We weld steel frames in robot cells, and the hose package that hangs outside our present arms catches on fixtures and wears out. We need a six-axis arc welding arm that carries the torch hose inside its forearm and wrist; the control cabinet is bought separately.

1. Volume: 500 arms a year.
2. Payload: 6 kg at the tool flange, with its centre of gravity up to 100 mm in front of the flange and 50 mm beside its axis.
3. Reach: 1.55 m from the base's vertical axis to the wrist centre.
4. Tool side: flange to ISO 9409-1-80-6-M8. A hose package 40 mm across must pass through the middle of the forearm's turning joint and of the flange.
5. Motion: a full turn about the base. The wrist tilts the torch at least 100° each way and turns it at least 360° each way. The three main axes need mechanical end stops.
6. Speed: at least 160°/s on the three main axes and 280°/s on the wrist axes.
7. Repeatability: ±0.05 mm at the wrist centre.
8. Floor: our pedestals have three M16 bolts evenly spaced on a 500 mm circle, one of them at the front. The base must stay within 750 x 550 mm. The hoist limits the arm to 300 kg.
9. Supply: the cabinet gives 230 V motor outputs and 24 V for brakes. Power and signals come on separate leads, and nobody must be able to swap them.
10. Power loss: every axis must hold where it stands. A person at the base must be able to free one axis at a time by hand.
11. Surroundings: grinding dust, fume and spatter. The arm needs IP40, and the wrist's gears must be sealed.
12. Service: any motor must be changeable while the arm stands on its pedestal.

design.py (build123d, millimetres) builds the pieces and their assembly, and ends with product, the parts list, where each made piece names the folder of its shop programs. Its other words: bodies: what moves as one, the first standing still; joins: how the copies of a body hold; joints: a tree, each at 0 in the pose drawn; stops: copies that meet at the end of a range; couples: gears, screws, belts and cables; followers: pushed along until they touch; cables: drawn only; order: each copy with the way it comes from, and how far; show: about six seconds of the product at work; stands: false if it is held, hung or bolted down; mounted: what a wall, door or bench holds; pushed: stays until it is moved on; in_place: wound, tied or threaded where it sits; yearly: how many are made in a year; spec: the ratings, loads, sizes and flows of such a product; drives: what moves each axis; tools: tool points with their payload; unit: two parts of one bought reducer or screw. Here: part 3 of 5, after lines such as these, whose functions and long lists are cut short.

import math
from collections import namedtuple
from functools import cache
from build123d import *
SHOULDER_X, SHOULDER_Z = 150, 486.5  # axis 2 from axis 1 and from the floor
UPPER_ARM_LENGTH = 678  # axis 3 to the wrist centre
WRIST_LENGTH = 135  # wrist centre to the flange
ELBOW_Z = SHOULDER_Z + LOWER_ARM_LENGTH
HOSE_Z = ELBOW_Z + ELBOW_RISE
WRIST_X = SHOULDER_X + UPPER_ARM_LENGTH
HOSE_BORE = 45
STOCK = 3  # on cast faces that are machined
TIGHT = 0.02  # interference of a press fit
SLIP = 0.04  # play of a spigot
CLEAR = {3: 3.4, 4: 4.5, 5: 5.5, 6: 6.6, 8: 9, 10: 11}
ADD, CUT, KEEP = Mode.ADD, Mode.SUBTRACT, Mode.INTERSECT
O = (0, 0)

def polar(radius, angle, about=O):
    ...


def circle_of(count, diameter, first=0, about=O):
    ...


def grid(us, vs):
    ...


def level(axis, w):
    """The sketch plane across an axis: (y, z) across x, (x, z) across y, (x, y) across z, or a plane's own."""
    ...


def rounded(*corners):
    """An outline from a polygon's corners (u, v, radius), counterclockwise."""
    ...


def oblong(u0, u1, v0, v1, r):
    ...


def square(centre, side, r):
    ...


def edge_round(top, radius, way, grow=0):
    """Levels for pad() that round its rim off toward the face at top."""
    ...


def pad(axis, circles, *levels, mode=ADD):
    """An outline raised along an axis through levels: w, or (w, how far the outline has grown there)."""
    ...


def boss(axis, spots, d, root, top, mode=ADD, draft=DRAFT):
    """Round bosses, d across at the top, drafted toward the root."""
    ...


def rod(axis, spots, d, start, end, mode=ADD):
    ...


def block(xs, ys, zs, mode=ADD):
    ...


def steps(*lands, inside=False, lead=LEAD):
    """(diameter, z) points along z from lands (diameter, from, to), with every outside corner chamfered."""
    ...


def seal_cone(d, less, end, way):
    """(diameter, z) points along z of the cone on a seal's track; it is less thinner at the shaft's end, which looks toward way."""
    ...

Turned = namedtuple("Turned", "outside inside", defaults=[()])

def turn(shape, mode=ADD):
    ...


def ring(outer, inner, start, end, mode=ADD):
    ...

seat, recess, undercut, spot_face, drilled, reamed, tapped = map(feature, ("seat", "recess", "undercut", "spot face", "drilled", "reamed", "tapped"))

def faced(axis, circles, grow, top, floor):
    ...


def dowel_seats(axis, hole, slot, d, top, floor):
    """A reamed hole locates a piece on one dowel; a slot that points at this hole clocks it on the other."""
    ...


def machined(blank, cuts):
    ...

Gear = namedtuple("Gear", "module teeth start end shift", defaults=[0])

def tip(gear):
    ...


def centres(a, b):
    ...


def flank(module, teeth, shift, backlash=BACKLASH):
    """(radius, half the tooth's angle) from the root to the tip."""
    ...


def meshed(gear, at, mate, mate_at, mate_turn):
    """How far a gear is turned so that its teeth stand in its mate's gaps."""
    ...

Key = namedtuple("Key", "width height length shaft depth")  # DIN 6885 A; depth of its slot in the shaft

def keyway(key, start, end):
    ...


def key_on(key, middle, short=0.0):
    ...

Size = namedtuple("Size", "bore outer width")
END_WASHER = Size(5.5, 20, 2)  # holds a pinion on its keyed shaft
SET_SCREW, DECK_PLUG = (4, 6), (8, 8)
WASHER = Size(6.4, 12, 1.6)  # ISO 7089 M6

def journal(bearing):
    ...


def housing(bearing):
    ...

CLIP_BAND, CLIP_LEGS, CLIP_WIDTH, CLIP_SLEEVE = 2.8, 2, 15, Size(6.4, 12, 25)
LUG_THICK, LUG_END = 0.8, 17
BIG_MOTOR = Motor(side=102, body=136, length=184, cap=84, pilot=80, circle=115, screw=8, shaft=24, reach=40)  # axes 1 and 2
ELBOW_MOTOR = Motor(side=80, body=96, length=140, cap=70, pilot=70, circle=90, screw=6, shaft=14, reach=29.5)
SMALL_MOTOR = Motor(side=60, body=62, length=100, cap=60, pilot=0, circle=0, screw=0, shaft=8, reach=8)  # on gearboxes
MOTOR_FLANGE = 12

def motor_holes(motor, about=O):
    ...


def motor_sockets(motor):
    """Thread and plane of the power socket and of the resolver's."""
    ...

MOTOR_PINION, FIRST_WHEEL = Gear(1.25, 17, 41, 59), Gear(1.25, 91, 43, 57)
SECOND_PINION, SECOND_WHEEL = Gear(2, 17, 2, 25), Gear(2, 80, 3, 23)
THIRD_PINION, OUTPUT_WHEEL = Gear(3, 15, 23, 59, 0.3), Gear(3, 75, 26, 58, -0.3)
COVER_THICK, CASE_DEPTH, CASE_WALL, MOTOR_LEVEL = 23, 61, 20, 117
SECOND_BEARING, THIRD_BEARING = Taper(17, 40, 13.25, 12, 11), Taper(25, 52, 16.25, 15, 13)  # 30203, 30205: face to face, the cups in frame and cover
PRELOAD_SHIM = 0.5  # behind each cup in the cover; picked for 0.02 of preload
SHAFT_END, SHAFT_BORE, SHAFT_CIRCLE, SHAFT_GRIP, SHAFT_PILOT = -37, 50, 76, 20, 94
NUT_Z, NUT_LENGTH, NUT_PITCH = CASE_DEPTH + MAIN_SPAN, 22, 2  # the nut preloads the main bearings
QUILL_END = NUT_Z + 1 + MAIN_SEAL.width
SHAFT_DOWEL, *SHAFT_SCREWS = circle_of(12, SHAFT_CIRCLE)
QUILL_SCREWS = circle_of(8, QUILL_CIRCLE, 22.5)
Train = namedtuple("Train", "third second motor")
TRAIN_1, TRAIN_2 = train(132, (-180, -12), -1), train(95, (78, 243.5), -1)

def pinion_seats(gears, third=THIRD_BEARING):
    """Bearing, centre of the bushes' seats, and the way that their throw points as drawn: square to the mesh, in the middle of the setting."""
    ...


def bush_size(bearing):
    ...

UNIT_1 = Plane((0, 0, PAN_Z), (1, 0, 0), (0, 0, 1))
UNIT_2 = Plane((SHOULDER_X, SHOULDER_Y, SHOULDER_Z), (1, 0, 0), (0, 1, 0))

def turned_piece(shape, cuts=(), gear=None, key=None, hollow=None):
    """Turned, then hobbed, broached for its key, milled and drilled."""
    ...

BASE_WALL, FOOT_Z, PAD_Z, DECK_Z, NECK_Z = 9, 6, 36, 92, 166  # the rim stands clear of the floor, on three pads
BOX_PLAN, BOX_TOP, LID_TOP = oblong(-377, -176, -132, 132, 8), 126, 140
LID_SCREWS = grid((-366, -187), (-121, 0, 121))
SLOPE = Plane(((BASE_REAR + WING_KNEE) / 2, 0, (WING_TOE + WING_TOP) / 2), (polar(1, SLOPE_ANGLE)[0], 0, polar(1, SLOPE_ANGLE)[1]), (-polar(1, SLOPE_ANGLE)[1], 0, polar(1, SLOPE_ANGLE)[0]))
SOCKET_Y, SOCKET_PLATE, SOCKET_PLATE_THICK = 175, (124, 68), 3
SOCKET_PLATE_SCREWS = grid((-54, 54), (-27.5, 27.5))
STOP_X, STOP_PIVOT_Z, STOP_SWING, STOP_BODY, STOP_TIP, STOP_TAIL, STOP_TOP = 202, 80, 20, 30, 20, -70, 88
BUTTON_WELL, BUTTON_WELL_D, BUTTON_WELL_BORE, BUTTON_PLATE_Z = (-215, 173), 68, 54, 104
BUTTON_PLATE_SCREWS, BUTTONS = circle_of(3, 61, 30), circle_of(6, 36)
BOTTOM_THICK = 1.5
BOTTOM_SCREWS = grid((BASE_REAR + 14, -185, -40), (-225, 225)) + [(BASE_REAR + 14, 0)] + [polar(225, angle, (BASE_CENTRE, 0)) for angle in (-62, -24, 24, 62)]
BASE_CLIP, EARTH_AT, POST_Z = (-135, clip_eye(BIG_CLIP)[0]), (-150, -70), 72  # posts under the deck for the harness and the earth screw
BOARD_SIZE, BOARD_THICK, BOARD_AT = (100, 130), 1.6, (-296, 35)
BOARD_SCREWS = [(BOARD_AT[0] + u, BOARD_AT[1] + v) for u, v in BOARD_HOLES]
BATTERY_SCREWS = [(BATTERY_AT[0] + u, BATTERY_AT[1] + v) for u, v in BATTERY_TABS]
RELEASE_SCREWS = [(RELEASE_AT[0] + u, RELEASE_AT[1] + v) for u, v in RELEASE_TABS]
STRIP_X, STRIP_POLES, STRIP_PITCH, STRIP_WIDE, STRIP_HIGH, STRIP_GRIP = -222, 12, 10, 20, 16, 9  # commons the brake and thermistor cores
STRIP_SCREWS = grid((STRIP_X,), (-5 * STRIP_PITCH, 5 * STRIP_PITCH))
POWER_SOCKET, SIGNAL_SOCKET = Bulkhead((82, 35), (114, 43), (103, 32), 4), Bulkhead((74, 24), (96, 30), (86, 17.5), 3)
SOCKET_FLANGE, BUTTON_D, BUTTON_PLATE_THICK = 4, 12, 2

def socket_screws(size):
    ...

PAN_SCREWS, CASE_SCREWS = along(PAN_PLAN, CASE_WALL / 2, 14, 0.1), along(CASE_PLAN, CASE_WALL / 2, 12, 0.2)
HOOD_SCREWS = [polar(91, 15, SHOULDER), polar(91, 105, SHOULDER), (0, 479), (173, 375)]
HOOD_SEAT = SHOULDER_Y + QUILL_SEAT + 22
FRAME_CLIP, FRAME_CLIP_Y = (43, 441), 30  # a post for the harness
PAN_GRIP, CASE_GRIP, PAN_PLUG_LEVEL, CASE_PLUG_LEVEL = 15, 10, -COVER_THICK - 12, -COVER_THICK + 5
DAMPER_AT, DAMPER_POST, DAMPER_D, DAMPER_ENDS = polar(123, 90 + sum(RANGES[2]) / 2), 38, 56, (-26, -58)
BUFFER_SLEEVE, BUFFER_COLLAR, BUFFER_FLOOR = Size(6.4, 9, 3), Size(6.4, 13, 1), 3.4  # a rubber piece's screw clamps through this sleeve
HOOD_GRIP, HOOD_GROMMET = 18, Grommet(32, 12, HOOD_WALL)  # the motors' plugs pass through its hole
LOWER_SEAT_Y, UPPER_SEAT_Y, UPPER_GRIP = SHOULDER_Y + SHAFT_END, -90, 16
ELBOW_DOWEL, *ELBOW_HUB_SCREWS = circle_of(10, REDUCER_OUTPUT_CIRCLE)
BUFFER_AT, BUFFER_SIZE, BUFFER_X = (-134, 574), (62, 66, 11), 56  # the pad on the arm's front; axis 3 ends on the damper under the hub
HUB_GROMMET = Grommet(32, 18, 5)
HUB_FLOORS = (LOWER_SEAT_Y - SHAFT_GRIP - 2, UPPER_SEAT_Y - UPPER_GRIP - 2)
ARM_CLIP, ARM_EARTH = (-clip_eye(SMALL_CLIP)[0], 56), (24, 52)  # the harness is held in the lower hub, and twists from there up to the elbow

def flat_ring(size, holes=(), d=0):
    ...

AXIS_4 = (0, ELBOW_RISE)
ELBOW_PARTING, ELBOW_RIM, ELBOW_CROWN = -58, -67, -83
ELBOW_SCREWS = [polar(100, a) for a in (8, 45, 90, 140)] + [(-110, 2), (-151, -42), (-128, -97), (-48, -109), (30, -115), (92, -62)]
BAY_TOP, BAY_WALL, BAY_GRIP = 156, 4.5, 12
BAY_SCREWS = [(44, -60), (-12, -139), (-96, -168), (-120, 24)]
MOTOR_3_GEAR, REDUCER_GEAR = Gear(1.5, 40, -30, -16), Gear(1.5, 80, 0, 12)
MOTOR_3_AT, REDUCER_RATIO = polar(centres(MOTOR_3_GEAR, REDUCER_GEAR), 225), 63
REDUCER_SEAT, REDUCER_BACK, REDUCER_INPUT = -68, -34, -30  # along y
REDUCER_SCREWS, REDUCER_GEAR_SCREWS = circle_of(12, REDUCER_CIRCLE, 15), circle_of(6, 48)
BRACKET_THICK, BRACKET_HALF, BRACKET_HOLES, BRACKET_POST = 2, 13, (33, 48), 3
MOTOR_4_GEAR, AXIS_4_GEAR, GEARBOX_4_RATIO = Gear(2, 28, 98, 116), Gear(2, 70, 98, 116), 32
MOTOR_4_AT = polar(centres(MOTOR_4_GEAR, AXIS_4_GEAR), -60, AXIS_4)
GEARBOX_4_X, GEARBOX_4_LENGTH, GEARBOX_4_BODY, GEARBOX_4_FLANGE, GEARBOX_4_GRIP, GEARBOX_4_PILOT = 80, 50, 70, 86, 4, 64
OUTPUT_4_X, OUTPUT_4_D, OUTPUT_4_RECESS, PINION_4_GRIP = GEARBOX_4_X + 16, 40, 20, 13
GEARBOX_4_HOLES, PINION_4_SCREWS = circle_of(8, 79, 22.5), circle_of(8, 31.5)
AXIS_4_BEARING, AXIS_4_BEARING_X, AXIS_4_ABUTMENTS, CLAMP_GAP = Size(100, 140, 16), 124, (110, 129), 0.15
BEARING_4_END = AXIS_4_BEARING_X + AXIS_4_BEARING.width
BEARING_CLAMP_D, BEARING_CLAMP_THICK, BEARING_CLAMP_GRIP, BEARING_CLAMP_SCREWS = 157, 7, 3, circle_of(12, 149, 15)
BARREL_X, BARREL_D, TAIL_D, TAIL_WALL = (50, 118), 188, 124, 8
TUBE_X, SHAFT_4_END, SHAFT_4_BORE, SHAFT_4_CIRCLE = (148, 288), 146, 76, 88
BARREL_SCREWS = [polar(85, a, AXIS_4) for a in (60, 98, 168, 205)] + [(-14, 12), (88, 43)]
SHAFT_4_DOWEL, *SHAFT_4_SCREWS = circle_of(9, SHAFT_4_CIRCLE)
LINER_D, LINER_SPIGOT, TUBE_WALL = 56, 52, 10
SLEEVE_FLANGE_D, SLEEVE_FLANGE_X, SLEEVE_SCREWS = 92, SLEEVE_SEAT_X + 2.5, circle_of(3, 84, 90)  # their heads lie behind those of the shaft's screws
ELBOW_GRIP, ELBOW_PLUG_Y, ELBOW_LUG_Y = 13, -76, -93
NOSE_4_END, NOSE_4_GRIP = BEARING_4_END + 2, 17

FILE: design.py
def make_planetary_case():
    """Its mounting face lies on z = 0; the output points to +z."""
    with BuildPart() as case:
        turn(Turned(steps((GEARBOX_4_BODY, -GEARBOX_4_LENGTH, -GEARBOX_4_GRIP), (GEARBOX_4_FLANGE, -GEARBOX_4_GRIP, 0), (GEARBOX_4_PILOT - SLIP, 0, 7), lead=0.3)))
        rod("z", GEARBOX_4_HOLES, CLEAR[4], -GEARBOX_4_GRIP, 0, CUT)
        rod("z", [O], 54.1, SMALL_MOTOR.reach - GEARBOX_4_LENGTH, 3, CUT)
        rod("z", [O], OUTPUT_4_D + 0.1, 0, 7, CUT)
        rod("z", [O], SMALL_MOTOR.shaft + 0.1, -GEARBOX_4_LENGTH, 0, CUT)
    return case.part


def make_planetary_output():
    face = OUTPUT_4_X - GEARBOX_4_X
    with BuildPart() as flange:
        rod("z", [O], 54, SMALL_MOTOR.reach - GEARBOX_4_LENGTH + 0.1, 2.95)
        rod("z", [O], OUTPUT_4_D, 0, face)
        rod("z", [O], OUTPUT_4_RECESS, face - 4, face, CUT)
        rod("z", PINION_4_SCREWS, 5, face - GEARBOX_THREAD, face, CUT)
    return flange.part


# ================================================================ upper arm; its origin lies on axis 4, above axis 3
TUBE_D, BEAM_X, BEAM_HALF, BEAM_PARTING, BEAM_FLOOR = 134, (151, 550), 58, 120, 50
BEAM_SECTION = [(135, BEAM_HALF - 24, 24), (68, BEAM_HALF - 25, 24), (244, 0, 202), (68, 25 - BEAM_HALF, 24), (135, 24 - BEAM_HALF, 24)]
SIDE_PLAN = [(UPPER_ARM_LENGTH, 0, BEAM_HALF), (BEAM_X[0] + 9, BEAM_HALF - 9, 9), (BEAM_X[0] + 9, 9 - BEAM_HALF, 9)]
SIDE_TOP, SIDE_WALL, SIDE_GRIP, SIDE_DISC_X = 159, 4.5, 16, 590
GASKET_FREE, GASKET_WIDE, SIDE_FACE = 1, 13.5, BEAM_PARTING + 0.8  # the side cover's gasket is squeezed by a fifth
BEAM_SCREWS, WRIST_COVER_SCREWS = grid((176, 270, 400, 534), (-50, 50)), grid((-85,), (-50, 50)) + [polar(50, 45), polar(50, -45)]
SIDE_SCREWS = BEAM_SCREWS + [(UPPER_ARM_LENGTH + u, v) for u, v in WRIST_COVER_SCREWS]
JOINT_SCREWS, JOINT_DOWELS = grid((44,), (-55, 55)) + grid((104,), (-65, 65)), grid((85,), (-40, 40))  # the wrist's screws stand in lugs outside, and are driven from the front
JOINT_LUGS = [[(y, z, 8), (max(y, 62), z - math.copysign(12, z), 13)] for y, z in JOINT_SCREWS]
JOINT_WALL, JOINT_GRIP = 13, 15
BEAM_BOSSES = [(381, 58), (484, 58)]  # M5, for hose guides
TUBE_FLOOR = SHAFT_4_END + 20
WRIST_LEADS_AT = (240, 37)
WRIST_POSTS = [(WRIST_LEADS_AT[0] - reach, WRIST_LEADS_AT[1]) for reach in BRACKET_HOLES]
# Drives 5 and 6: motors lie along the beam, with right-angle gearboxes and 5MGT toothed belts
BELT_PITCH, BELT_WIDTH, PULLEY_TEETH, PULLEY_WIDTH = 5, 9, (20, 30), 13
BELT_LENGTHS, BELT_PLANES, GEARBOX_RATIOS = {5: 500, 6: 850}, {5: 122.5, 6: 137.5}, {5: 1, 6: 10}
PLATE_Y, PLATE_THICK, PLATE_SIZE, PLATE_SCREWS = 113, 4, (66, 92), grid((-22, 22), (-39, 39))
PLATE_TRAVEL = 8  # slots, to lay the belt on and tension it
PLATE_ROOM = (PLATE_SIZE[0] + PLATE_TRAVEL) / 2 + 1
GEARBOX_PILOT, GEARBOX_CIRCLE, GEARBOX_THREAD, GEARBOX_COLLAR, GEARBOX_END = 40, 52, 8, 5, 35  # the output face of frame size 60: four M5
GEARBOX_KEY = Key(5, 5, 25, 14, 3)
ANGLE_BOX, PULLEY_BORE = 60, 12
FLAT = 0.8  # depth of the flats on the wrist's shafts
PULLEY_FLAT, PULLEY_SEAT = PULLEY_BORE / 2 - FLAT, PULLEY_BORE - 0.01  # the axis 6 pulley slides on by hand; its flat drives, and its set screw holds it
PULLEY_R = [teeth * BELT_PITCH / (2 * math.pi) for teeth in PULLEY_TEETH]


def belt_centres(length):
    free = length - math.pi * sum(PULLEY_R)
    return (free + math.sqrt(free**2 - 8 * (PULLEY_R[1] - PULLEY_R[0]) ** 2)) / 4


WRIST_MOTOR_X = {axis: UPPER_ARM_LENGTH - belt_centres(length) for axis, length in BELT_LENGTHS.items()}
PLATE_SPOTS = [(x + u, v) for x in WRIST_MOTOR_X.values() for u, v in PLATE_SCREWS]


@cache
def upper_arm_casting():
    with BuildPart() as trough:
        pad("y", oblong(BEAM_X[0] + 18, BEAM_X[1] - JOINT_WALL, 7 - BEAM_HALF, BEAM_HALF - 7, 10), (BEAM_FLOOR, -17), (BEAM_FLOOR + 7, -7), (BEAM_FLOOR + 20, -1), BEAM_PARTING + STOCK)
        rod("y", BEAM_SCREWS, 13, BEAM_PARTING - 24, BEAM_PARTING + STOCK, CUT)
        for x, z in PLATE_SPOTS:
            pad("y", [(x, z, 6), (x, z * 1.4, 6)], BEAM_FLOOR, PLATE_Y + STOCK, mode=CUT)
        rod("x", JOINT_SCREWS[:2], 38, BEAM_X[1] - 60, BEAM_X[1], CUT)
        for x, z in WRIST_POSTS:
            pad("y", [(x, z, 5.5), (x, z * 1.5, 5.5)], PLATE_Y - 16, PLATE_Y, mode=CUT)
        pad("y", oblong(205, 262, -45, 45, 8), 25, 75)  # window for the leads
    with BuildPart() as web:
        pad("x", [(0, 0, TUBE_D / 2 - 0.5), (90, -BEAM_HALF + 20.5, 20), (90, BEAM_HALF - 20.5, 20)], (BEAM_X[0] + 1, -2), BEAM_X[0] + 4, 400)
        pad("z", rounded((TUBE_X[1], -100, 2), (450, -100, 2), (450, 66, 2), (400, 62, 80), (TUBE_X[1], 6, 45)), -80, 80, mode=CUT)  # gussets sweep into the beam
        pad("x", oblong(-90, 46, -50, 50, 6), TUBE_X[1], 410, mode=CUT)
    with BuildPart() as arm:
        pad("x", BEAM_SECTION, BEAM_X[0], BEAM_X[1] + STOCK)
        pad("y", [(600, 0, BEAM_HALF + 0.01)] + SIDE_PLAN[1:], 0, BEAM_PARTING + STOCK, mode=KEEP)
        add(web.part)
        pad("x", [(0, 0, TUBE_D / 2)], (TUBE_X[0], -2), TUBE_X[0] + 2, TUBE_X[1] - 0.01)
        rod("x", [O], AXIS_4_ABUTMENTS[0], BEARING_4_END - STOCK, TUBE_X[0] + 1)
        pad("x", oblong(-TUBE_D / 2 - 4, -50, -12, 12, 4), TUBE_X[0] + 3, TUBE_X[0] + 18, (TUBE_X[0] + 30, -3.5))  # pad for the zero mark
        for side in (-1, 1):
            boss("z", BEAM_BOSSES, 13, side * (BEAM_HALF - 10), side * (BEAM_HALF + 3))
            boss("z", [(186, 106), (212, 82)], 24, side * (BEAM_HALF - 5), side * (BEAM_HALF + 2.5))
            boss("z", [(330, 108)], 17, side * (BEAM_HALF - 5), side * (BEAM_HALF + 1.5))
            pad("x", square(polar(TUBE_D / 2 + 4, 180 - side * 39), 16, 6), (TUBE_X[1] - 18, -2), TUBE_X[1] - 14, TUBE_X[1] + 1, mode=CUT)  # notches for the hose clamp
        pad("x", [(u - 2, v, r) for u, v, r in BEAM_SECTION], (BEAM_X[1] - 44, -4), (BEAM_X[1] - 30, 1.5), (BEAM_X[1] + STOCK, 2))  # flare toward the wrist
        block((BEAM_X[1] - 50, BEAM_X[1] + 10), (BEAM_PARTING + STOCK, 200), (-90, 90), CUT)
        for y, z in JOINT_SCREWS[:2]:  # scoops behind the near lugs
            pad("x", [(y, z, 13)], (BEAM_X[1] - 58, -6), BEAM_X[1] - 50, BEAM_X[1] - 19, mode=CUT)
        for lug in JOINT_LUGS:
            pad("x", lug, (BEAM_X[1] - 20, -1), BEAM_X[1] - 18, BEAM_X[1] + STOCK)
        add(trough.part, mode=CUT)
        rod("x", [O], TUBE_D - 16, TUBE_FLOOR, TUBE_X[1] - TUBE_WALL, CUT)
        rod("x", [O], SHAFT_4_BORE + 1, BEARING_4_END - STOCK, TUBE_X[1] - 20, CUT)
        rod("x", [O], LINER_D - 2 * STOCK, TUBE_X[1] - 20, TUBE_X[1] + 1, CUT)
    return arm.part


UPPER_ARM_CUTS = [faced("y", oblong(BEAM_X[0], BEAM_X[1], -BEAM_HALF, BEAM_HALF, 1), 14, BEAM_PARTING + STOCK, BEAM_PARTING),
                  *[faced("y", oblong(x - PLATE_ROOM, x + PLATE_ROOM, -PLATE_SIZE[1] / 2 - 1, PLATE_SIZE[1] / 2 + 1, 4), 0, BEAM_PARTING, PLATE_Y) for x in WRIST_MOTOR_X.values()],
                  tapped("y", BEAM_SCREWS, 4, BEAM_PARTING, BEAM_PARTING - 11), tapped("y", PLATE_SPOTS, 4, PLATE_Y, PLATE_Y - 10), tapped("y", WRIST_POSTS, 4, PLATE_Y, PLATE_Y - 7.5),
                  recess("x", [O], AXIS_4_ABUTMENTS[0] + 4, BEARING_4_END - STOCK, BEARING_4_END, SHAFT_4_BORE), seat("x", [O], AXIS_4_BEARING.bore, BEARING_4_END, SHAFT_4_END + CLAMP_GAP, SHAFT_4_BORE),
                  tapped("x", SHAFT_4_SCREWS, 6, SHAFT_4_END + CLAMP_GAP, SHAFT_4_END + 14), reamed("x", [SHAFT_4_DOWEL], 6, SHAFT_4_END + CLAMP_GAP, SHAFT_4_END + 8),
                  faced("x", oblong(40, BEAM_PARTING, -BEAM_HALF, BEAM_HALF, 1), 18, BEAM_X[1] + STOCK, BEAM_X[1]),
                  *dowel_seats("x", *JOINT_DOWELS, 6, BEAM_X[1], BEAM_X[1] - 7), tapped("x", JOINT_SCREWS, 6, BEAM_X[1], BEAM_X[1] - 22.5),
                  recess("x", [O], LINER_D + 0.4, TUBE_X[1], TUBE_X[1] - TUBE_WALL - 0.5, LINER_D - 2 * STOCK), drilled("x", SHAFT_4_SCREWS, 11, TUBE_X[1], TUBE_X[1] - 3),  # blind
                  *[tapped("z", BEAM_BOSSES, 5, side * (BEAM_HALF + 3), side * (BEAM_HALF - 3)) for side in (-1, 1)]]


def make_upper_arm():
    return machined(upper_arm_casting(), UPPER_ARM_CUTS)


@cache
def side_cover_casting():
    with BuildPart() as hollow:
        pad("y", SIDE_PLAN, (BEAM_PARTING - STOCK, -SIDE_WALL - 1), *edge_round(SIDE_TOP - SIDE_WALL, 13, 1, -SIDE_WALL - 1.7))
        boss("y", SIDE_SCREWS, 13, SIDE_TOP, BEAM_PARTING - STOCK, CUT)  # up to the roof, so that the counterbores stay shut
    with BuildPart() as cover:
        pad("y", SIDE_PLAN, BEAM_PARTING - STOCK, *edge_round(SIDE_TOP, 18, 1, -0.6))
        add(hollow.part, mode=CUT)
        pad("y", [(SIDE_DISC_X, 0, 38)], SIDE_TOP - 2, (SIDE_TOP + 2, -1), (SIDE_TOP + 3, -4))
        boss("y", [(SIDE_DISC_X, 0)], 34, SIDE_TOP, SIDE_TOP + 5)
        pad("y", oblong(BEAM_X[0] + 20, 285, -38, 38, 8), SIDE_TOP - 2, (SIDE_TOP + 2, -1), (SIDE_TOP + 3, -4))
    return cover.part


SIDE_COVER_CUTS = [faced("y", SIDE_PLAN, 14, BEAM_PARTING - STOCK, SIDE_FACE), spot_face("y", SIDE_SCREWS, 8, SIDE_TOP, BEAM_PARTING + SIDE_GRIP),
                   drilled("y", SIDE_SCREWS, CLEAR[4], SIDE_FACE, BEAM_PARTING + SIDE_GRIP + 1)]


def make_side_cover():
    return machined(side_cover_casting(), SIDE_COVER_CUTS)


def make_side_gasket():
    """Flat; its y is the arm's -z."""
    with BuildPart() as gasket:
        pad("z", SIDE_PLAN, 0, GASKET_FREE)
        pad("z", SIDE_PLAN, (0, -GASKET_WIDE), (GASKET_FREE, -GASKET_WIDE), mode=CUT)
        rod("z", SIDE_SCREWS, CLEAR[4], 0, GASKET_FREE, CUT)
    return gasket.part


def make_motor_plate():
    with BuildPart() as plate:
        with BuildSketch():
            RectangleRounded(*PLATE_SIZE, 5)
            Circle(GEARBOX_PILOT / 2 + 0.1, mode=CUT)
            with Locations(*circle_of(4, GEARBOX_CIRCLE, 45)):
                Circle(CLEAR[5] / 2, mode=CUT)
            with Locations(*PLATE_SCREWS):
                SlotCenterToCenter(PLATE_TRAVEL, CLEAR[4], mode=CUT)
        extrude(amount=PLATE_THICK)
    return plate.part


def make_angle_case():
    """Its mounting face lies on z = 0, the output points to +z, and the motor lies along -x."""
    middle, half = -ANGLE_BOX / 2, ANGLE_BOX / 2
    with BuildPart() as case:
        pad("z", square(O, ANGLE_BOX, 6), -ANGLE_BOX, 0)
        rod("z", [O], GEARBOX_PILOT - SLIP, 0, 3)
        rod("z", circle_of(4, GEARBOX_CIRCLE, 45), 5, -GEARBOX_THREAD, 0, CUT)
        rod("z", [O], 17.1, -12, 3, CUT)
        rod("z", [O], 2 * (half - SMALL_MOTOR.reach) + 0.1, 6 - ANGLE_BOX, -12, CUT)
        rod("x", [(0, middle)], SMALL_MOTOR.shaft + 0.1, -half, 0, CUT)
    return case.part


def make_angle_output():
    with BuildPart() as shaft:
        rod("z", [O], ANGLE_BOX - 2 * SMALL_MOTOR.reach - 0.2, 6.05 - ANGLE_BOX, -12.05)
        rod("z", [O], 17, -13, GEARBOX_COLLAR)
        rod("z", [O], GEARBOX_KEY.shaft, 0, GEARBOX_END)
        key_on(GEARBOX_KEY, (GEARBOX_COLLAR + GEARBOX_END) / 2, 0.01)
        rod("z", [O], 5, GEARBOX_END - 12, GEARBOX_END, CUT)
    return shaft.part


BELT_SINK = 0.57  # the pitch line lies so far outside a pulley's teeth


def pulley(big):
    """5MGT, with two flanges; it stands on z = 0."""
    r = PULLEY_R[big] - BELT_SINK
    rod("z", [O], 2 * r, 0, PULLEY_WIDTH)
    rod("z", circle_of(PULLEY_TEETH[big], 2 * r - 1), 3, 0, PULLEY_WIDTH, CUT)
    rod("z", [O], 2 * r + 5, 0, 1)
    rod("z", [O], 2 * r + 5, PULLEY_WIDTH - 1, PULLEY_WIDTH)


def flat_bore(d, start, end):
    """A bore for a shaft with a flat."""
    with BuildSketch(Plane.XY.offset(start), mode=Mode.PRIVATE) as bore:
        Circle(d / 2)
        with Locations((d - FLAT, 0)):
            Rectangle(d, d, mode=CUT)
    extrude(level("z", start) * bore.sketch_local, end - start, mode=CUT)


def make_motor_pulley():
    with BuildPart() as part:
        pulley(0)
        rod("z", [O], GEARBOX_KEY.shaft + TIGHT, 0, PULLEY_WIDTH, CUT)
        keyway(GEARBOX_KEY, 0, PULLEY_WIDTH)
        rod("x", [(0, PULLEY_WIDTH / 2)], SET_SCREW[0], -PULLEY_R[0], 0, CUT)
    return part.part


def make_cross_pulley():
    with BuildPart() as part:
        pulley(1)
        flat_bore(PULLEY_BORE, 0, PULLEY_WIDTH)
        rod("x", [(0, PULLEY_WIDTH / 2)], SET_SCREW[0], 0, PULLEY_R[1], CUT)
    return part.part


def make_wave_pulley():
    with BuildPart() as part:
        pulley(1)
        rod("z", [O], WAVE_SHAFT, WAVE_INPUT - BELT_PLANES[5], 0)
        rod("z", [O], 18.6, -2, PULLEY_WIDTH, CUT)
        rod("z", WAVE_INPUT_SCREWS, CLEAR[3], -2, PULLEY_WIDTH, CUT)
        rod("z", WAVE_INPUT_SCREWS, 6, PULLEY_WIDTH - 4, PULLEY_WIDTH, CUT)
    return part.part


def make_belt(axis):
    """The big pulley lies at the origin; the band without its teeth."""
    wheels = [(0, 0, PULLEY_R[1]), (-belt_centres(BELT_LENGTHS[axis]), 0, PULLEY_R[0])]
    edges = ((PULLEY_WIDTH - BELT_WIDTH) / 2, (PULLEY_WIDTH + BELT_WIDTH) / 2)
    with BuildPart() as belt:
        pad("z", wheels, *[(z, 1.2) for z in edges])
        pad("z", wheels, *[(z, 0.02 - BELT_SINK) for z in edges], mode=CUT)
    return belt.part


# ================================================================ wrist; its origin is the wrist centre
# Wrist body, reducer, tilt housing and tool flange are bedded in liquid flange sealant, which has no thickness here
JOINT_X, COLLAR_END, HEAD_Y = BEAM_X[1] - UPPER_ARM_LENGTH, -68, 73
WAVE_RATIO, WAVE_OUTPUT_Y, WAVE_SEAT, WAVE_BACK, WAVE_INPUT = 50, 70, 89, 114.5, 121.5  # hollow strain wave unit, size 20
WAVE_OUTPUT, WAVE_BODY, WAVE_FLANGE, WAVE_SHAFT = 70, 70, 90, 30
WAVE_SCREWS, WAVE_INPUT_SCREWS, WAVE_OUTPUT_HOLES = circle_of(12, 84, 0), circle_of(6, 25.5), circle_of(16, 62, 11.25)
TILT_SCREWS = [(x, z) for x, z in WAVE_OUTPUT_HOLES if abs(z) > 20]  # the side shaft hides the other eight
COLLAR_PLUGS = grid((-87,), (-16, 16))


@cache
def wrist_casting():
    with BuildPart() as wrist:
        pad("x", BEAM_SECTION, (JOINT_X - STOCK, 2.5), (JOINT_X + 22, 3), (JOINT_X + 32, 5.5), (COLLAR_END - 10, 5.5), (COLLAR_END - 2, 2), (COLLAR_END, -2))
        block((JOINT_X - 10, 0), (BEAM_PARTING + STOCK, 200), (-90, 90), CUT)
        pad("y", [(0, 0, BEAM_HALF), (COLLAR_END - 10, BEAM_HALF - 5, 5), (COLLAR_END - 10, 5 - BEAM_HALF, 5)], (HEAD_Y, -7), (HEAD_Y + 12, -1), (BEAM_PARTING - 14, 0), BEAM_PARTING + STOCK)
        boss("y", COLLAR_PLUGS, 15, 46, 34)
        for lug in JOINT_LUGS:
            pad("x", lug, JOINT_X - STOCK, JOINT_X + JOINT_GRIP + 2)
        for side in (-1, 1):
            boss("z", [(JOINT_X + 16, 92)], 26, side * (BEAM_HALF - 6), side * (BEAM_HALF + 6))
            boss("x", [(95, side * 34)], 24, 30, 56)  # M6, for the user's equipment
        pad("y", oblong(JOINT_X + 24, COLLAR_END - 7, -42, 42, 8), (BEAM_FLOOR + 2, -5), BEAM_FLOOR + 14, BEAM_PARTING + STOCK, mode=CUT)
        rod("y", [O], WAVE_BODY - 2 * STOCK, HEAD_Y, BEAM_PARTING + STOCK, CUT)
        rod("y", [O], WAVE_FLANGE - 4, HEAD_Y, WAVE_SEAT - STOCK, CUT)
    return wrist.part


WRIST_CUTS = [faced("y", oblong(JOINT_X, BEAM_HALF, -BEAM_HALF, BEAM_HALF, 1), 16, BEAM_PARTING + STOCK, BEAM_PARTING), tapped("y", WRIST_COVER_SCREWS, 4, BEAM_PARTING, BEAM_PARTING - 11),
              recess("y", [O], WAVE_FLANGE + 1, HEAD_Y, WAVE_SEAT, WAVE_BODY - 2 * STOCK), seat("y", [O], WAVE_BODY, WAVE_SEAT, BEAM_PARTING + 0.5, WAVE_BODY - 2 * STOCK),
              tapped("y", WAVE_SCREWS, 3, WAVE_SEAT, WAVE_SEAT + 9.5), tapped("y", COLLAR_PLUGS, 6, 34, 43),
              faced("x", oblong(40, BEAM_PARTING, -BEAM_HALF, BEAM_HALF, 1), 18, JOINT_X - STOCK, JOINT_X), reamed("x", JOINT_DOWELS, 6, JOINT_X, JOINT_X + 10),
              drilled("x", JOINT_SCREWS, CLEAR[6], JOINT_X, JOINT_X + JOINT_GRIP + 1), spot_face("x", JOINT_SCREWS, 13.5, COLLAR_END, JOINT_X + JOINT_GRIP),
              tapped("x", [(95, -34), (95, 34)], 6, 56, 48)]


def make_wrist_body():
    return machined(wrist_casting(), WRIST_CUTS)


def make_wave_case():
    with BuildPart() as case:
        turn(Turned([(WAVE_BODY, 76), (WAVE_BODY, WAVE_SEAT - 8), (WAVE_FLANGE, WAVE_SEAT - 8), (WAVE_FLANGE, WAVE_SEAT), (WAVE_BODY - SLIP, WAVE_SEAT), (WAVE_BODY - SLIP, WAVE_BACK)],
                    [(60.1, 76), (60.1, 84), (66.1, 84), (66.1, 106), (WAVE_SHAFT + 0.1, 106), (WAVE_SHAFT + 0.1, WAVE_BACK)]))
        rod("z", WAVE_SCREWS, CLEAR[3], WAVE_SEAT - 8, WAVE_SEAT, CUT)
    return case.part


def make_wave_output():
    """Output ring with the flexspline and the crossed roller bearing."""
    with BuildPart() as output:
        turn(Turned([(WAVE_OUTPUT - SLIP, WAVE_OUTPUT_Y), (WAVE_OUTPUT - SLIP, 75.95), (60, 75.95), (60, 84.05), (66, 84.05), (66, 105.95)], [(26.1, WAVE_OUTPUT_Y), (26.1, 90), (52.1, 90), (52.1, 105.95)]))
        rod("z", WAVE_OUTPUT_HOLES, 3, WAVE_OUTPUT_Y, 75.95, CUT)
    return output.part


def make_wave_generator():
    with BuildPart() as generator:
        turn(Turned([(26, WAVE_OUTPUT_Y + 2), (26, 90.05), (52, 90.05), (52, 105.95), (WAVE_SHAFT, 105.95), (WAVE_SHAFT, WAVE_INPUT)], [(CROSS_BEARINGS[1].outer - TIGHT, y) for y in (WAVE_OUTPUT_Y + 2, WAVE_INPUT)]))
        rod("z", WAVE_INPUT_SCREWS, 3, WAVE_INPUT - 8, WAVE_INPUT, CUT)
    return generator.part


# Drive 6: a cross shaft through the strain wave unit, a mitre pair, and a side shaft whose pinion turns the hollow spindle
SIDE_PINION, SPINDLE_GEAR = Gear(1, 19, 71, 82), Gear(1, 64, 72, 81)
SIDE_SHAFT_Y = centres(SIDE_PINION, SPINDLE_GEAR)
MITRE, MITRE_TOE, MITRE_BACK, MITRE_FACE, MITRE_BORE = Gear(1.5, 18, 0, 0), 10, 21, 6, 12
MITRE_SHIM = Size(12.1, 18, 0.5)  # behind each mitre gear, picked for 0.01 of play in the mesh
CROSS_SHIM = MITRE_SHIM._replace(outer=22)  # the cross shaft's is wider, so that the gear's thrust goes into the 6804's inner ring
MITRE_SEAT = MITRE_BACK + MITRE_SHIM.width
CROSS_BEARINGS, SIDE_BEARINGS = (Size(20, 32, 7), Size(15, 21, 16)), (Size(10, 30, 9), Size(14, 20, 12))  # 6804 and 6200 locate; HK1516 and HK1412 take the belt's pull and the tooth force
NEEDLE_PLAY = 0.02
SIDE_SHAFT_END = -MITRE_SEAT - SIDE_BEARINGS[0].width
CIRCLIP, CIRCLIP_GROOVE, END_CAP = Size(25.4, 31.4, 1.2), 1.3, 6  # DIN 472 30 x 1.2, on both sides of the 6200
SPINDLE_BEARING, SPINDLE_SEALS = Size(70, 86, 8), (Size(50, 58, 4), Size(75, 90, 8))
TILT_FACE, TILT_DISC, DRUM_D, DRUM_X, NOSE_END, SPINDLE_BEARING_X, NOSE_PILOT = 35, 92, 110, (56, 100), 118, 95, 92
SPINDLE_BEARING_END = SPINDLE_BEARING_X + SPINDLE_BEARING.width
BULGE_D, BULGE_X, TILT_GRIP = 37, (-38, 15), 30
NOSE_SCREWS, (FLANGE_DOWEL, *FLANGE_SCREWS) = circle_of(8, 100, 22.5), circle_of(8, 60)
FLANGE_D, FLANGE_BACK, SPINDLE_END = 100, NOSE_END + 1, 110
SIDE_AXIS, REAR_SEAL_X = (SIDE_SHAFT_Y, 0), 59


@cache
def tilt_casting():
    with BuildPart() as tilt:
        pad("y", [(0, 0, TILT_DISC / 2)], (TILT_FACE, -5), (TILT_FACE + 6, -4), (TILT_FACE + 9, 0), WAVE_OUTPUT_Y + 2)
        pad("y", oblong(10, DRUM_X[0] + 14, -38, 38, 4), TILT_FACE + 1, (56, 0), (WAVE_OUTPUT_Y - 4, -8))
        pad("y", [(0, 0, 42), (44, -43, 4), (44, 43, 4)], (TILT_FACE + 1.5, -2), TILT_FACE + 10, (58, -0.5))
        pad("y", [(0, 0, 38)], (TILT_FACE - 1, 1), (TILT_FACE + 2, 0), mode=CUT)  # dished, so that a rim stands round the screws
        for side in (-1, 1):  # horns that brace the drum
            pad("y", rounded(*[(x, side * z, 2) for x, z in ((14, 38), (DRUM_X[0] + 2, 32), (DRUM_X[0] + 2, 52), (38, 57))[::side]]), (18, -1), 24, TILT_FACE + 2)
        pad("x", [(0, 0, DRUM_D / 2), (SIDE_SHAFT_Y, 0, 18)], (DRUM_X[0], -3), DRUM_X[0] + 3, DRUM_X[1] + STOCK)
        pad("x", [(*SIDE_AXIS, BULGE_D / 2)], BULGE_X[0] - 1, BULGE_X[1], (BULGE_X[1] + 6, -7), (DRUM_X[0] + 1, -7))
        pad("z", oblong(DRUM_X[0] + 1, DRUM_X[0] + 13, -9, 9, 3), -DRUM_D / 2 - 6, -DRUM_D / 2 + 4)  # pad for the zero mark
        for angle in (125, 143):
            pad("x", [(*polar(DRUM_D / 2 - 2, angle), 4.5)], DRUM_X[0] + 2, DRUM_X[0] + 12)
        rod("x", [O], HOSE_BORE + 2, DRUM_X[0], DRUM_X[1] + STOCK, CUT)
        rod("x", [O], tip(SPINDLE_GEAR) - 3, SIDE_PINION.start + 2, DRUM_X[1] + STOCK, CUT)
        rod("x", [SIDE_AXIS], 24, BULGE_X[0] - 12, 7, CUT)
        rod("y", [O], 24, SIDE_SHAFT_Y, WAVE_OUTPUT_Y + 2, CUT)
    return tilt.part


NEEDLE_X = SIDE_PINION.start - 1 - SIDE_BEARINGS[1].width
TILT_CUTS = [seat("y", [O], WAVE_OUTPUT, WAVE_OUTPUT_Y + 2, WAVE_OUTPUT_Y), seat("y", [O], housing(CROSS_BEARINGS[0]), WAVE_OUTPUT_Y, SIDE_SHAFT_Y + MITRE_SEAT),
             recess("y", [O], 29.6, SIDE_SHAFT_Y + MITRE_SEAT, SIDE_SHAFT_Y + 2), drilled("y", TILT_SCREWS, CLEAR[3], WAVE_OUTPUT_Y, TILT_FACE),
             spot_face("y", TILT_SCREWS, 9, TILT_FACE - 5, WAVE_OUTPUT_Y - TILT_GRIP),
             faced("x", [(0, 0, DRUM_D / 2 + 16)], 0, DRUM_X[1] + STOCK, DRUM_X[1]), seat("x", [O], NOSE_PILOT, DRUM_X[1], SPINDLE_BEARING_X, HOSE_BORE),
             recess("x", [O], 81, SPINDLE_BEARING_X, SPINDLE_BEARING_X - 4, HOSE_BORE), recess("x", [O], tip(SPINDLE_GEAR) + 3, SPINDLE_BEARING_X - 4, SIDE_PINION.start - 1, HOSE_BORE),
             recess("x", [O], SPINDLE_SEALS[0].bore + 2, SIDE_PINION.start - 1, DRUM_X[0], HOSE_BORE),
             recess("x", [SIDE_AXIS], 23.2, DRUM_X[1], SIDE_PINION.start - 1), seat("x", [SIDE_AXIS], SIDE_BEARINGS[1].outer - 1.5 * TIGHT, SIDE_PINION.start - 1, NEEDLE_X),
             drilled("x", [SIDE_AXIS], SIDE_BEARINGS[1].bore + 1, NEEDLE_X, 5), tapped("x", NOSE_SCREWS, 4, DRUM_X[1], DRUM_X[1] - 9),
             recess("x", [SIDE_AXIS], BULGE_D + 1, -TILT_DISC / 2, BULGE_X[0]), seat("x", [SIDE_AXIS], housing(SIDE_BEARINGS[0]), BULGE_X[0], -MITRE_SEAT), recess("x", [SIDE_AXIS], 29.6, -MITRE_SEAT, 10),
             *[undercut("x", [SIDE_AXIS], CIRCLIP.outer, x, x - CIRCLIP_GROOVE, SIDE_BEARINGS[0].outer) for x in (SIDE_SHAFT_END, CIRCLIP_GROOVE - MITRE_SEAT)],
             seat("x", [O], SPINDLE_SEALS[0].outer, SIDE_PINION.start - 1, REAR_SEAL_X, HOSE_BORE)]


def make_tilt_housing():
    return machined(tilt_casting(), TILT_CUTS)


# The steel nose ring is piloted in the drum, and stands clear of its face, so that its screws clamp the bearing's outer ring
NOSE_GASKET, NOSE_BACK = Size(NOSE_PILOT, DRUM_D, 1.5), DRUM_X[1] + 1.25  # the gasket in that gap shuts the gear room, and is squeezed by a sixth
NOSE_RING = Turned(steps((NOSE_PILOT - SLIP, SPINDLE_BEARING_X + 2 * CLAMP_GAP, NOSE_BACK), (DRUM_D, NOSE_BACK, NOSE_END)),
                   steps((housing(SPINDLE_BEARING), SPINDLE_BEARING_X + 2 * CLAMP_GAP, SPINDLE_BEARING_END), (81, SPINDLE_BEARING_END, NOSE_END - SPINDLE_SEALS[1].width),
                         (SPINDLE_SEALS[1].outer, NOSE_END - SPINDLE_SEALS[1].width, NOSE_END), inside=True, lead=0.4))
NOSE_RING_CUTS = [spot_face("z", NOSE_SCREWS, 7.5, NOSE_END, NOSE_END - 4.5), drilled("z", NOSE_SCREWS, CLEAR[4], NOSE_END - 4.5, DRUM_X[1] - 1)]
SPINDLE = Turned(seal_cone(SPINDLE_SEALS[0].bore, 3.5, DRUM_X[0], -1)
                 + steps((SPINDLE_SEALS[0].bore, DRUM_X[0], SPINDLE_GEAR.start), (tip(SPINDLE_GEAR), SPINDLE_GEAR.start, SPINDLE_GEAR.end), (tip(SPINDLE_GEAR) - 5, SPINDLE_GEAR.end, SPINDLE_BEARING_X - 2),
                         (74.5, SPINDLE_BEARING_X - 2, SPINDLE_BEARING_X), (SPINDLE_BEARING.bore + TIGHT, SPINDLE_BEARING_X, SPINDLE_END), lead=0.4)[2:], steps((HOSE_BORE, DRUM_X[0], SPINDLE_END), inside=True, lead=0.3))
SPINDLE_CUTS = [tapped("z", FLANGE_SCREWS, 4, SPINDLE_END, SPINDLE_END - 9.5), reamed("z", [FLANGE_DOWEL], 4, SPINDLE_END, SPINDLE_END - 6.5)]
FLANGE_PILOT = SPINDLE_BEARING.bore + SLIP
FLANGE_RECESS, FLANGE_RECESS_DEEP, TOOL_CIRCLE = 50, 6.5, 80  # ISO 9409-1-80-6-M8: recess 50 H7, six M8, pin hole 8 H7
FLANGE = Turned(seal_cone(SPINDLE_SEALS[1].bore, 2, SPINDLE_BEARING_END, -1) + steps((SPINDLE_SEALS[1].bore, SPINDLE_BEARING_END, FLANGE_BACK), (FLANGE_D, FLANGE_BACK, WRIST_LENGTH), lead=0.5)[2:],
                steps((FLANGE_PILOT, SPINDLE_BEARING_END, SPINDLE_END + CLAMP_GAP), (HOSE_BORE, SPINDLE_END + CLAMP_GAP, WRIST_LENGTH - FLANGE_RECESS_DEEP),
                      (FLANGE_RECESS, WRIST_LENGTH - FLANGE_RECESS_DEEP, WRIST_LENGTH), inside=True, lead=0.3))
FLANGE_GRIP_X = SPINDLE_END + 12
FLANGE_CUTS = [spot_face("z", FLANGE_SCREWS, 7.5, WRIST_LENGTH, FLANGE_GRIP_X), drilled("z", FLANGE_SCREWS, CLEAR[4], FLANGE_GRIP_X, SPINDLE_END - 1), reamed("z", [FLANGE_DOWEL], 4, SPINDLE_END + CLAMP_GAP, SPINDLE_END + 6),
               tapped("z", circle_of(6, TOOL_CIRCLE), 8, WRIST_LENGTH, WRIST_LENGTH - 10), reamed("z", [polar(TOOL_CIRCLE / 2, 90)], 8, WRIST_LENGTH, WRIST_LENGTH - 8)]
MITRE_LAND, SHIM_CLEAR = MITRE_BORE + TIGHT, 0.2  # the shafts' shoulders stand back from the shims
SIDE_SHAFT = Turned(steps((journal(SIDE_BEARINGS[0]), SIDE_SHAFT_END, SHIM_CLEAR - MITRE_SEAT), (MITRE_LAND, SHIM_CLEAR - MITRE_SEAT, -MITRE_TOE), (SIDE_BEARINGS[1].bore - NEEDLE_PLAY, -MITRE_TOE, SIDE_PINION.start),
                          (tip(SIDE_PINION), SIDE_PINION.start, SIDE_PINION.end), lead=0.3))
SIDE_SHAFT_CUTS = [faced("x", oblong(-13, 13, -MITRE_SEAT - 8, -MITRE_TOE, 4), 0, MITRE_BORE / 2 + 0.1, MITRE_BORE / 2 - FLAT)]
CROSS_ENDS, CROSS_SHOULDER = (SIDE_SHAFT_Y + MITRE_TOE, BELT_PLANES[6] + PULLEY_WIDTH), SIDE_SHAFT_Y + MITRE_SEAT + SHIM_CLEAR
CROSS_SHAFT = Turned(steps((MITRE_LAND, CROSS_ENDS[0], CROSS_SHOULDER), (journal(CROSS_BEARINGS[0]), CROSS_SHOULDER, WAVE_OUTPUT_Y), (23, WAVE_OUTPUT_Y, WAVE_OUTPUT_Y + 1.5),
                           (CROSS_BEARINGS[1].bore - NEEDLE_PLAY, WAVE_OUTPUT_Y + 1.5, BELT_PLANES[6]), (PULLEY_SEAT, BELT_PLANES[6], CROSS_ENDS[1]), lead=0.3))
CROSS_SHAFT_CUTS = [faced("x", oblong(-13, 13, CROSS_ENDS[0] - 8, SIDE_SHAFT_Y + MITRE_SEAT, 4), 0, MITRE_BORE / 2 + 0.1, MITRE_BORE / 2 - FLAT),
                    faced("x", oblong(-13, 13, BELT_PLANES[6], CROSS_ENDS[1] + 8, 4), 0, PULLEY_BORE / 2 + 0.1, PULLEY_FLAT)]

def make_nose_ring():
    return turned_piece(NOSE_RING, NOSE_RING_CUTS)


def make_nose_gasket():
    return flat_ring(NOSE_GASKET, NOSE_SCREWS, CLEAR[4])


def make_spindle():
    return turned_piece(SPINDLE, SPINDLE_CUTS, SPINDLE_GEAR)


def make_tool_flange():
    return turned_piece(FLANGE, FLANGE_CUTS)


def make_side_shaft():
    return turned_piece(SIDE_SHAFT, SIDE_SHAFT_CUTS, SIDE_PINION)


def make_cross_shaft():
    return turned_piece(CROSS_SHAFT, CROSS_SHAFT_CUTS)


def make_mitre_gear():
    """The cones' apex is the origin; a tooth stands on +x."""
    pitch, lean = MITRE.module * MITRE.teeth / 2, math.sqrt(0.5)
    small = 1 - MITRE_FACE * lean / pitch
    heel = []  # a tooth's outline on the back cone
    for r, angle in flank(MITRE.module, MITRE.teeth / lean, 0):
        across, along_cone = r * math.sin(math.radians(angle)), r * math.cos(math.radians(angle)) - pitch / lean
        heel.append(Vector(pitch + along_cone * lean, across, pitch - along_cone * lean))
    heel = [heel[0] + Vector(-0.5, 0, 0.5)] + heel
    heel += [Vector(p.X, -p.Y, p.Z) for p in heel[::-1]]
    root = (2 * heel[1].X, heel[1].Z)
    with BuildPart() as gear:
        turn(Turned([(15, MITRE_TOE), (root[0] * small, root[1] * small), root, (20, root[1] + 2.5), (20, MITRE_BACK - 0.5), (19, MITRE_BACK)]))
        with PolarLocations(0, MITRE.teeth):
            add(Solid.make_loft([Wire.make_polygon([p * share for p in heel]) for share in (small + 0.005, 0.995)], ruled=True))
        flat_bore(MITRE_BORE, 0, MITRE_BACK)
    return gear.part


def make_circlip():
    with BuildPart() as clip:
        ring(CIRCLIP.outer, CIRCLIP.bore, 0, CIRCLIP.width)
        block((-2.75, 2.75), (-CIRCLIP.outer, 0), (0, CIRCLIP.width), CUT)
    return clip.part


def make_end_cap():
    with BuildPart() as cap:
        turn(Turned(steps((SIDE_BEARINGS[0].outer, 0, END_CAP))))
        rod("z", [O], SIDE_BEARINGS[0].outer - 5, 2, 10, CUT)
    return cap.part


# ================================================================ where everything stands
ARM, ELBOW, UPPER, WRIST = Pos(SHOULDER_X, 0, SHOULDER_Z), Pos(SHOULDER_X, 0, ELBOW_Z), Pos(SHOULDER_X, 0, HOSE_Z), Pos(WRIST_X, 0, HOSE_Z)
WORLD, FLIP = Location(), Rot(180, 0, 0)
ALONG_X, ALONG_Y = Plane.YZ.location, Plane((0, 0, 0), (1, 0, 0), (0, 1, 0)).location
UNITS, TRAINS = {1: UNIT_1.location, 2: UNIT_2.location}, {1: TRAIN_1, 2: TRAIN_2}


def shaft_places(unit, gears):
    """Third, second and motor shaft of a gear unit, turned so that the teeth mesh."""
    third = meshed(THIRD_PINION, gears.third, OUTPUT_WHEEL, O, 0)
    second = meshed(SECOND_PINION, gears.second, SECOND_WHEEL, gears.third, third)
    motor = meshed(MOTOR_PINION, gears.motor, FIRST_WHEEL, gears.second, second)
    return Train(*[unit * Pos(*spot) * Rot(0, 0, angle) for spot, angle in zip(gears, (third, second, motor))])


SHAFTS = [shaft_places(UNITS[axis], TRAINS[axis]) for axis in UNITS]
MAIN_BEARINGS = [unit * place for unit in UNITS.values() for place in (Pos(0, 0, CASE_DEPTH), Pos(0, 0, NUT_Z) * FLIP)]
MAIN_SEALS = [unit * place for unit in UNITS.values() for place in (Pos(0, 0, 3 - COVER_THICK), Pos(0, 0, QUILL_END) * FLIP)]
THIRD_BEARINGS, SECOND_BEARINGS = ([shaft[k] * end for shaft in SHAFTS for end in (FLIP, Pos(0, 0, CASE_DEPTH))] for k in (0, 1))  # in the cover, in the frame


def bush_places(k, third=THIRD_BEARING):
    """Each bush stands on the floor of its seat."""
    seats = [(UNITS[axis], *pinion_seats(TRAINS[axis], third)[k]) for axis in UNITS]
    return [unit * Pos(*spot) * Rot(0, 0, angle) * end * Pos(0, 0, size.width - bush_size(size).width)
            for unit, size, spot, angle in seats for end in (FLIP * Pos(0, 0, PRELOAD_SHIM), Pos(0, 0, CASE_DEPTH))]


BIG_MOTORS = [UNITS[1] * Pos(*TRAIN_1.motor, MOTOR_LEVEL), UNITS[2] * Pos(*TRAIN_2.motor, MOTOR_LEVEL) * Rot(0, 0, 180)]
AXIS_3 = ELBOW * ALONG_Y
MOTOR_3 = AXIS_3 * Pos(MOTOR_3_AT[0], -MOTOR_3_AT[1]) * Rot(0, 0, -90)
ROTOR_3 = MOTOR_3 * Rot(0, 0, meshed(MOTOR_3_GEAR, (MOTOR_3_AT[0], -MOTOR_3_AT[1]), REDUCER_GEAR, O, 0))
AXIS_4_PLACE, AXIS_5, AXIS_6 = UPPER * ALONG_X, WRIST * ALONG_Y, WRIST * ALONG_X
PINION_4 = ELBOW * ALONG_X * Pos(*MOTOR_4_AT) * Rot(0, 0, meshed(MOTOR_4_GEAR, MOTOR_4_AT, AXIS_4_GEAR, AXIS_4, 0))
GEARBOX_4 = ELBOW * ALONG_X * Pos(*MOTOR_4_AT, GEARBOX_4_X)
MOTOR_4 = GEARBOX_4 * Pos(0, 0, -GEARBOX_4_LENGTH) * Rot(0, 0, 90) * FLIP
GEARBOXES = {axis: UPPER * ALONG_Y * Pos(x, 0, PLATE_Y) for axis, x in WRIST_MOTOR_X.items()}
WRIST_MOTORS = {axis: box * Pos(-ANGLE_BOX / 2, 0, -ANGLE_BOX / 2) * Rot(0, -90, 0) * Rot(0, 0, -90) for axis, box in GEARBOXES.items()}
# Motor, place, body, and how far the outlets of its power and resolver plugs are swivelled
MOTORS = {1: (BIG_MOTOR, BIG_MOTORS[0], "frame", (0, 0)), 2: (BIG_MOTOR, BIG_MOTORS[1], "frame", (0, 0)), 3: (ELBOW_MOTOR, MOTOR_3, "elbow", (90, 90)), 4: (SMALL_MOTOR, MOTOR_4, "elbow", (200, 230)),
          5: (SMALL_MOTOR, WRIST_MOTORS[5], "upper arm", (45, 45)), 6: (SMALL_MOTOR, WRIST_MOTORS[6], "upper arm", (225, 225))}
MOTOR_PLUGS = {(axis, kind): place * motor_sockets(motor)[kind][1].location * Rot(0, 0, turns[kind]) for axis, (motor, place, _, turns) in MOTORS.items() for kind in (0, 1)}
MOTOR_PULLEYS = [box * Pos(0, 0, BELT_PLANES[axis] - PLATE_Y) for axis, box in GEARBOXES.items()]
SIDE_TURN = 180 / MITRE.teeth
SIDE = AXIS_6 * Pos(*SIDE_AXIS) * Rot(0, 0, SIDE_TURN)
SPINDLE_PLACE = AXIS_6 * Rot(0, 0, meshed(SPINDLE_GEAR, O, SIDE_PINION, SIDE_AXIS, SIDE_TURN))
SOCKET_PLATES = [SLOPE.location * Pos(0, side * SOCKET_Y) for side in (-1, 1)]  # power, signals
BOARD, STRIP, BUTTON_PLATE = Pos(*BOARD_AT, BOX_TOP) * FLIP, Pos(STRIP_X, 0, BOX_TOP) * FLIP, Pos(*BUTTON_WELL, BUTTON_PLATE_Z)
STOP_PIN_PLACE = Pos(STOP_X, 0, STOP_PIVOT_Z)
HUB_RING_PLACES = [UNITS[2] * Pos(0, 0, SHAFT_END - SHAFT_GRIP - HUB_GROMMET.wall), AXIS_3 * Pos(0, 0, UPPER_SEAT_Y - UPPER_GRIP - HUB_GROMMET.wall)]
BRACKETS = [ELBOW * Plane((0, BRACKET_POST, 0), (0, 0, -1), (0, 1, 0)).location, UPPER * Plane((WRIST_LEADS_AT[0], PLATE_Y, WRIST_LEADS_AT[1]), (-1, 0, 0), (0, 1, 0)).location]
# The harness's clips and the earth lugs; z stands on their posts
BASE_CLIP_PLACE = Plane((*BASE_CLIP, POST_Z), -Vector(0, 1, 0), (0, 0, -1)).location
CLIP_WAY = Vector(0.8, 0, 0.6)  # of the bundle through the frame's clip
CLIP_POSTS = [Plane((FRAME_CLIP[0], FRAME_CLIP_Y, FRAME_CLIP[1]), CLIP_WAY.cross(Vector(0, 1, 0)), (0, 1, 0)).location, ARM * Plane((ARM_CLIP[0], HUB_FLOORS[0], ARM_CLIP[1]), (1, 0, 0), (0, -1, 0)).location]
CLIPS = [post * Pos(0, 0, CLIP_SLEEVE.width) for post in CLIP_POSTS]
EARTH_LUGS = [Plane((*EARTH_AT, POST_Z), (-1, 0, 0), (0, 0, -1)).location, ARM * Plane((ARM_EARTH[0], HUB_FLOORS[0], ARM_EARTH[1]), (0, 0, 1), (0, -1, 0)).location]

# All screws are of class 12.9 and set with medium thread locker; the main nuts' threads are sealed with it too. The aluminium castings are aged to T6.
# Screwed joints: thread, length, body, where it is drawn, axis, places, the level under the heads, and the way they look
Screwed = namedtuple("Screwed", "d length body place axis spots head way")
SCREWED = {
    "lid": Screwed(6, 20, "base", WORLD, "z", LID_SCREWS, LID_TOP - 6.5, 1),
    "board": Screwed(3, 8, "base", WORLD, "z", BOARD_SCREWS, BOX_TOP - BOARD_THICK, -1),
    "battery": Screwed(3, 8, "base", WORLD, "z", BATTERY_SCREWS, BOX_TOP - 2, -1),
    "release battery": Screwed(3, 8, "base", WORLD, "z", RELEASE_SCREWS, BOX_TOP - 2, -1),
    **{f"plate {k}": Screwed(5, 10, "base", place, "z", SOCKET_PLATE_SCREWS, SOCKET_PLATE_THICK, 1) for k, place in enumerate(SOCKET_PLATES, 1)},
    **{f"socket {k}": Screwed(size.screw, 8, "base", SOCKET_PLATES[k - 1], "z", socket_screws(size), SOCKET_PLATE_THICK + SOCKET_FLANGE, 1) for k, size in ((1, POWER_SOCKET), (2, SIGNAL_SOCKET))},
    "strip": Screwed(3, 16, "base", WORLD, "z", STRIP_SCREWS, BOX_TOP - STRIP_GRIP, -1),
    "buttons": Screwed(3, 8, "base", BUTTON_PLATE, "z", BUTTON_PLATE_SCREWS, BUTTON_PLATE_THICK, 1),
    "bottom": Screwed(4, 8, "base", WORLD, "z", BOTTOM_SCREWS, FOOT_Z - BOTTOM_THICK, -1),
    "base clip": Screwed(6, 12, "base", BASE_CLIP_PLACE, "z", [O], CLIP_LEGS, 1),
    **{f"clip {k}": Screwed(6, 35, body, place, "z", [O], CLIP_LEGS, 1) for k, (body, place) in enumerate(zip(("frame", "lower arm"), CLIPS), 1)},
    **{f"earth {k}": Screwed(5, 10, body, place, "z", [O], LUG_THICK, 1) for k, (body, place) in enumerate(zip(("base", "lower arm"), EARTH_LUGS), 1)},
    "shaft 1": Screwed(10, 40, "base", UNITS[1], "z", SHAFT_SCREWS, SHAFT_END - SHAFT_GRIP, -1),
    "shaft 2": Screwed(10, 45, "lower arm", HUB_RING_PLACES[0], "z", SHAFT_SCREWS, 0, -1),
    **{f"quill {k}": Screwed(8, 25, "frame", UNITS[k], "z", QUILL_SCREWS, CASE_DEPTH, -1) for k in UNITS},
    "cover 1": Screwed(8, 30, "frame", UNITS[1], "z", PAN_SCREWS, -PAN_GRIP, -1),
    "cover 2": Screwed(8, 25, "frame", UNITS[2], "z", CASE_SCREWS, -CASE_GRIP, -1),
    **{f"motor {k}": Screwed(8, 25, "frame", place, "z", motor_holes(BIG_MOTOR), MOTOR_FLANGE, 1) for k, place in enumerate(BIG_MOTORS, 1)},
    "hood": Screwed(6, 30, "frame", WORLD, "y", HOOD_SCREWS, HOOD_SEAT + HOOD_GRIP, 1),
    "buffer": Screwed(6, 16, "lower arm", ARM, "x", [BUFFER_AT], BUFFER_X + 6, 1),
    "damper": Screwed(6, 16, "frame", UNITS[2], "z", [DAMPER_AT], DAMPER_ENDS[1] - BUFFER_SLEEVE.width - BUFFER_COLLAR.width, -1),
    "elbow hub": Screwed(8, 35, "lower arm", HUB_RING_PLACES[1], "z", ELBOW_HUB_SCREWS, 0, -1),
    "reducer": Screwed(6, 18, "elbow", ELBOW, "y", REDUCER_SCREWS, ELBOW_PARTING, 1),
    "wheel 3": Screwed(4, 20, "reducer input", ELBOW, "y", REDUCER_GEAR_SCREWS, REDUCER_INPUT + REDUCER_GEAR.end, 1),
    "elbow cover": Screwed(6, 25, "elbow", ELBOW, "y", ELBOW_SCREWS, ELBOW_PARTING - ELBOW_GRIP, -1),
    "motor 3": Screwed(6, 20, "elbow", MOTOR_3, "z", motor_holes(ELBOW_MOTOR), MOTOR_FLANGE, 1),
    "pinion 3": Screwed(5, 10, "rotor 3", ROTOR_3, "z", [O], MOTOR_3_GEAR.start - END_WASHER.width, -1),
    "pinion 4": Screwed(5, 20, "pinion 4", PINION_4, "z", PINION_4_SCREWS, OUTPUT_4_X + PINION_4_GRIP, 1),
    "motor 4": Screwed(4, 12, "elbow", GEARBOX_4, "z", GEARBOX_4_HOLES, -GEARBOX_4_GRIP, -1),
    "clamp": Screwed(4, 12, "elbow", AXIS_4_PLACE, "z", BEARING_CLAMP_SCREWS, BEARING_4_END + BEARING_CLAMP_GRIP, 1),
    "sleeve": Screwed(3, 8, "elbow", AXIS_4_PLACE, "z", SLEEVE_SCREWS, SLEEVE_FLANGE_X, 1),
    **{f"bracket {k}": Screwed(4, 8, body, place, "z", grid(BRACKET_HOLES, (0,)), BRACKET_THICK, 1) for k, (body, place) in enumerate(zip(("elbow", "upper arm"), BRACKETS), 1)},
    "barrel": Screwed(6, 30, "elbow", ELBOW, "x", BARREL_SCREWS, BARREL_X[1] + NOSE_4_GRIP, 1),
    "bay": Screwed(5, 20, "elbow", ELBOW, "y", BAY_SCREWS, BAY_GRIP, 1),
    "tube": Screwed(6, 60, "upper arm", UPPER, "x", SHAFT_4_SCREWS, AXIS_4_GEAR.start, -1),
    "wrist": Screwed(6, 30, "upper arm", WRIST, "x", JOINT_SCREWS, JOINT_X + JOINT_GRIP + WASHER.width, 1),
    **{f"motor {k}": Screwed(5, 10, "upper arm", place, "z", circle_of(4, GEARBOX_CIRCLE, 45), PLATE_THICK, 1) for k, place in GEARBOXES.items()},
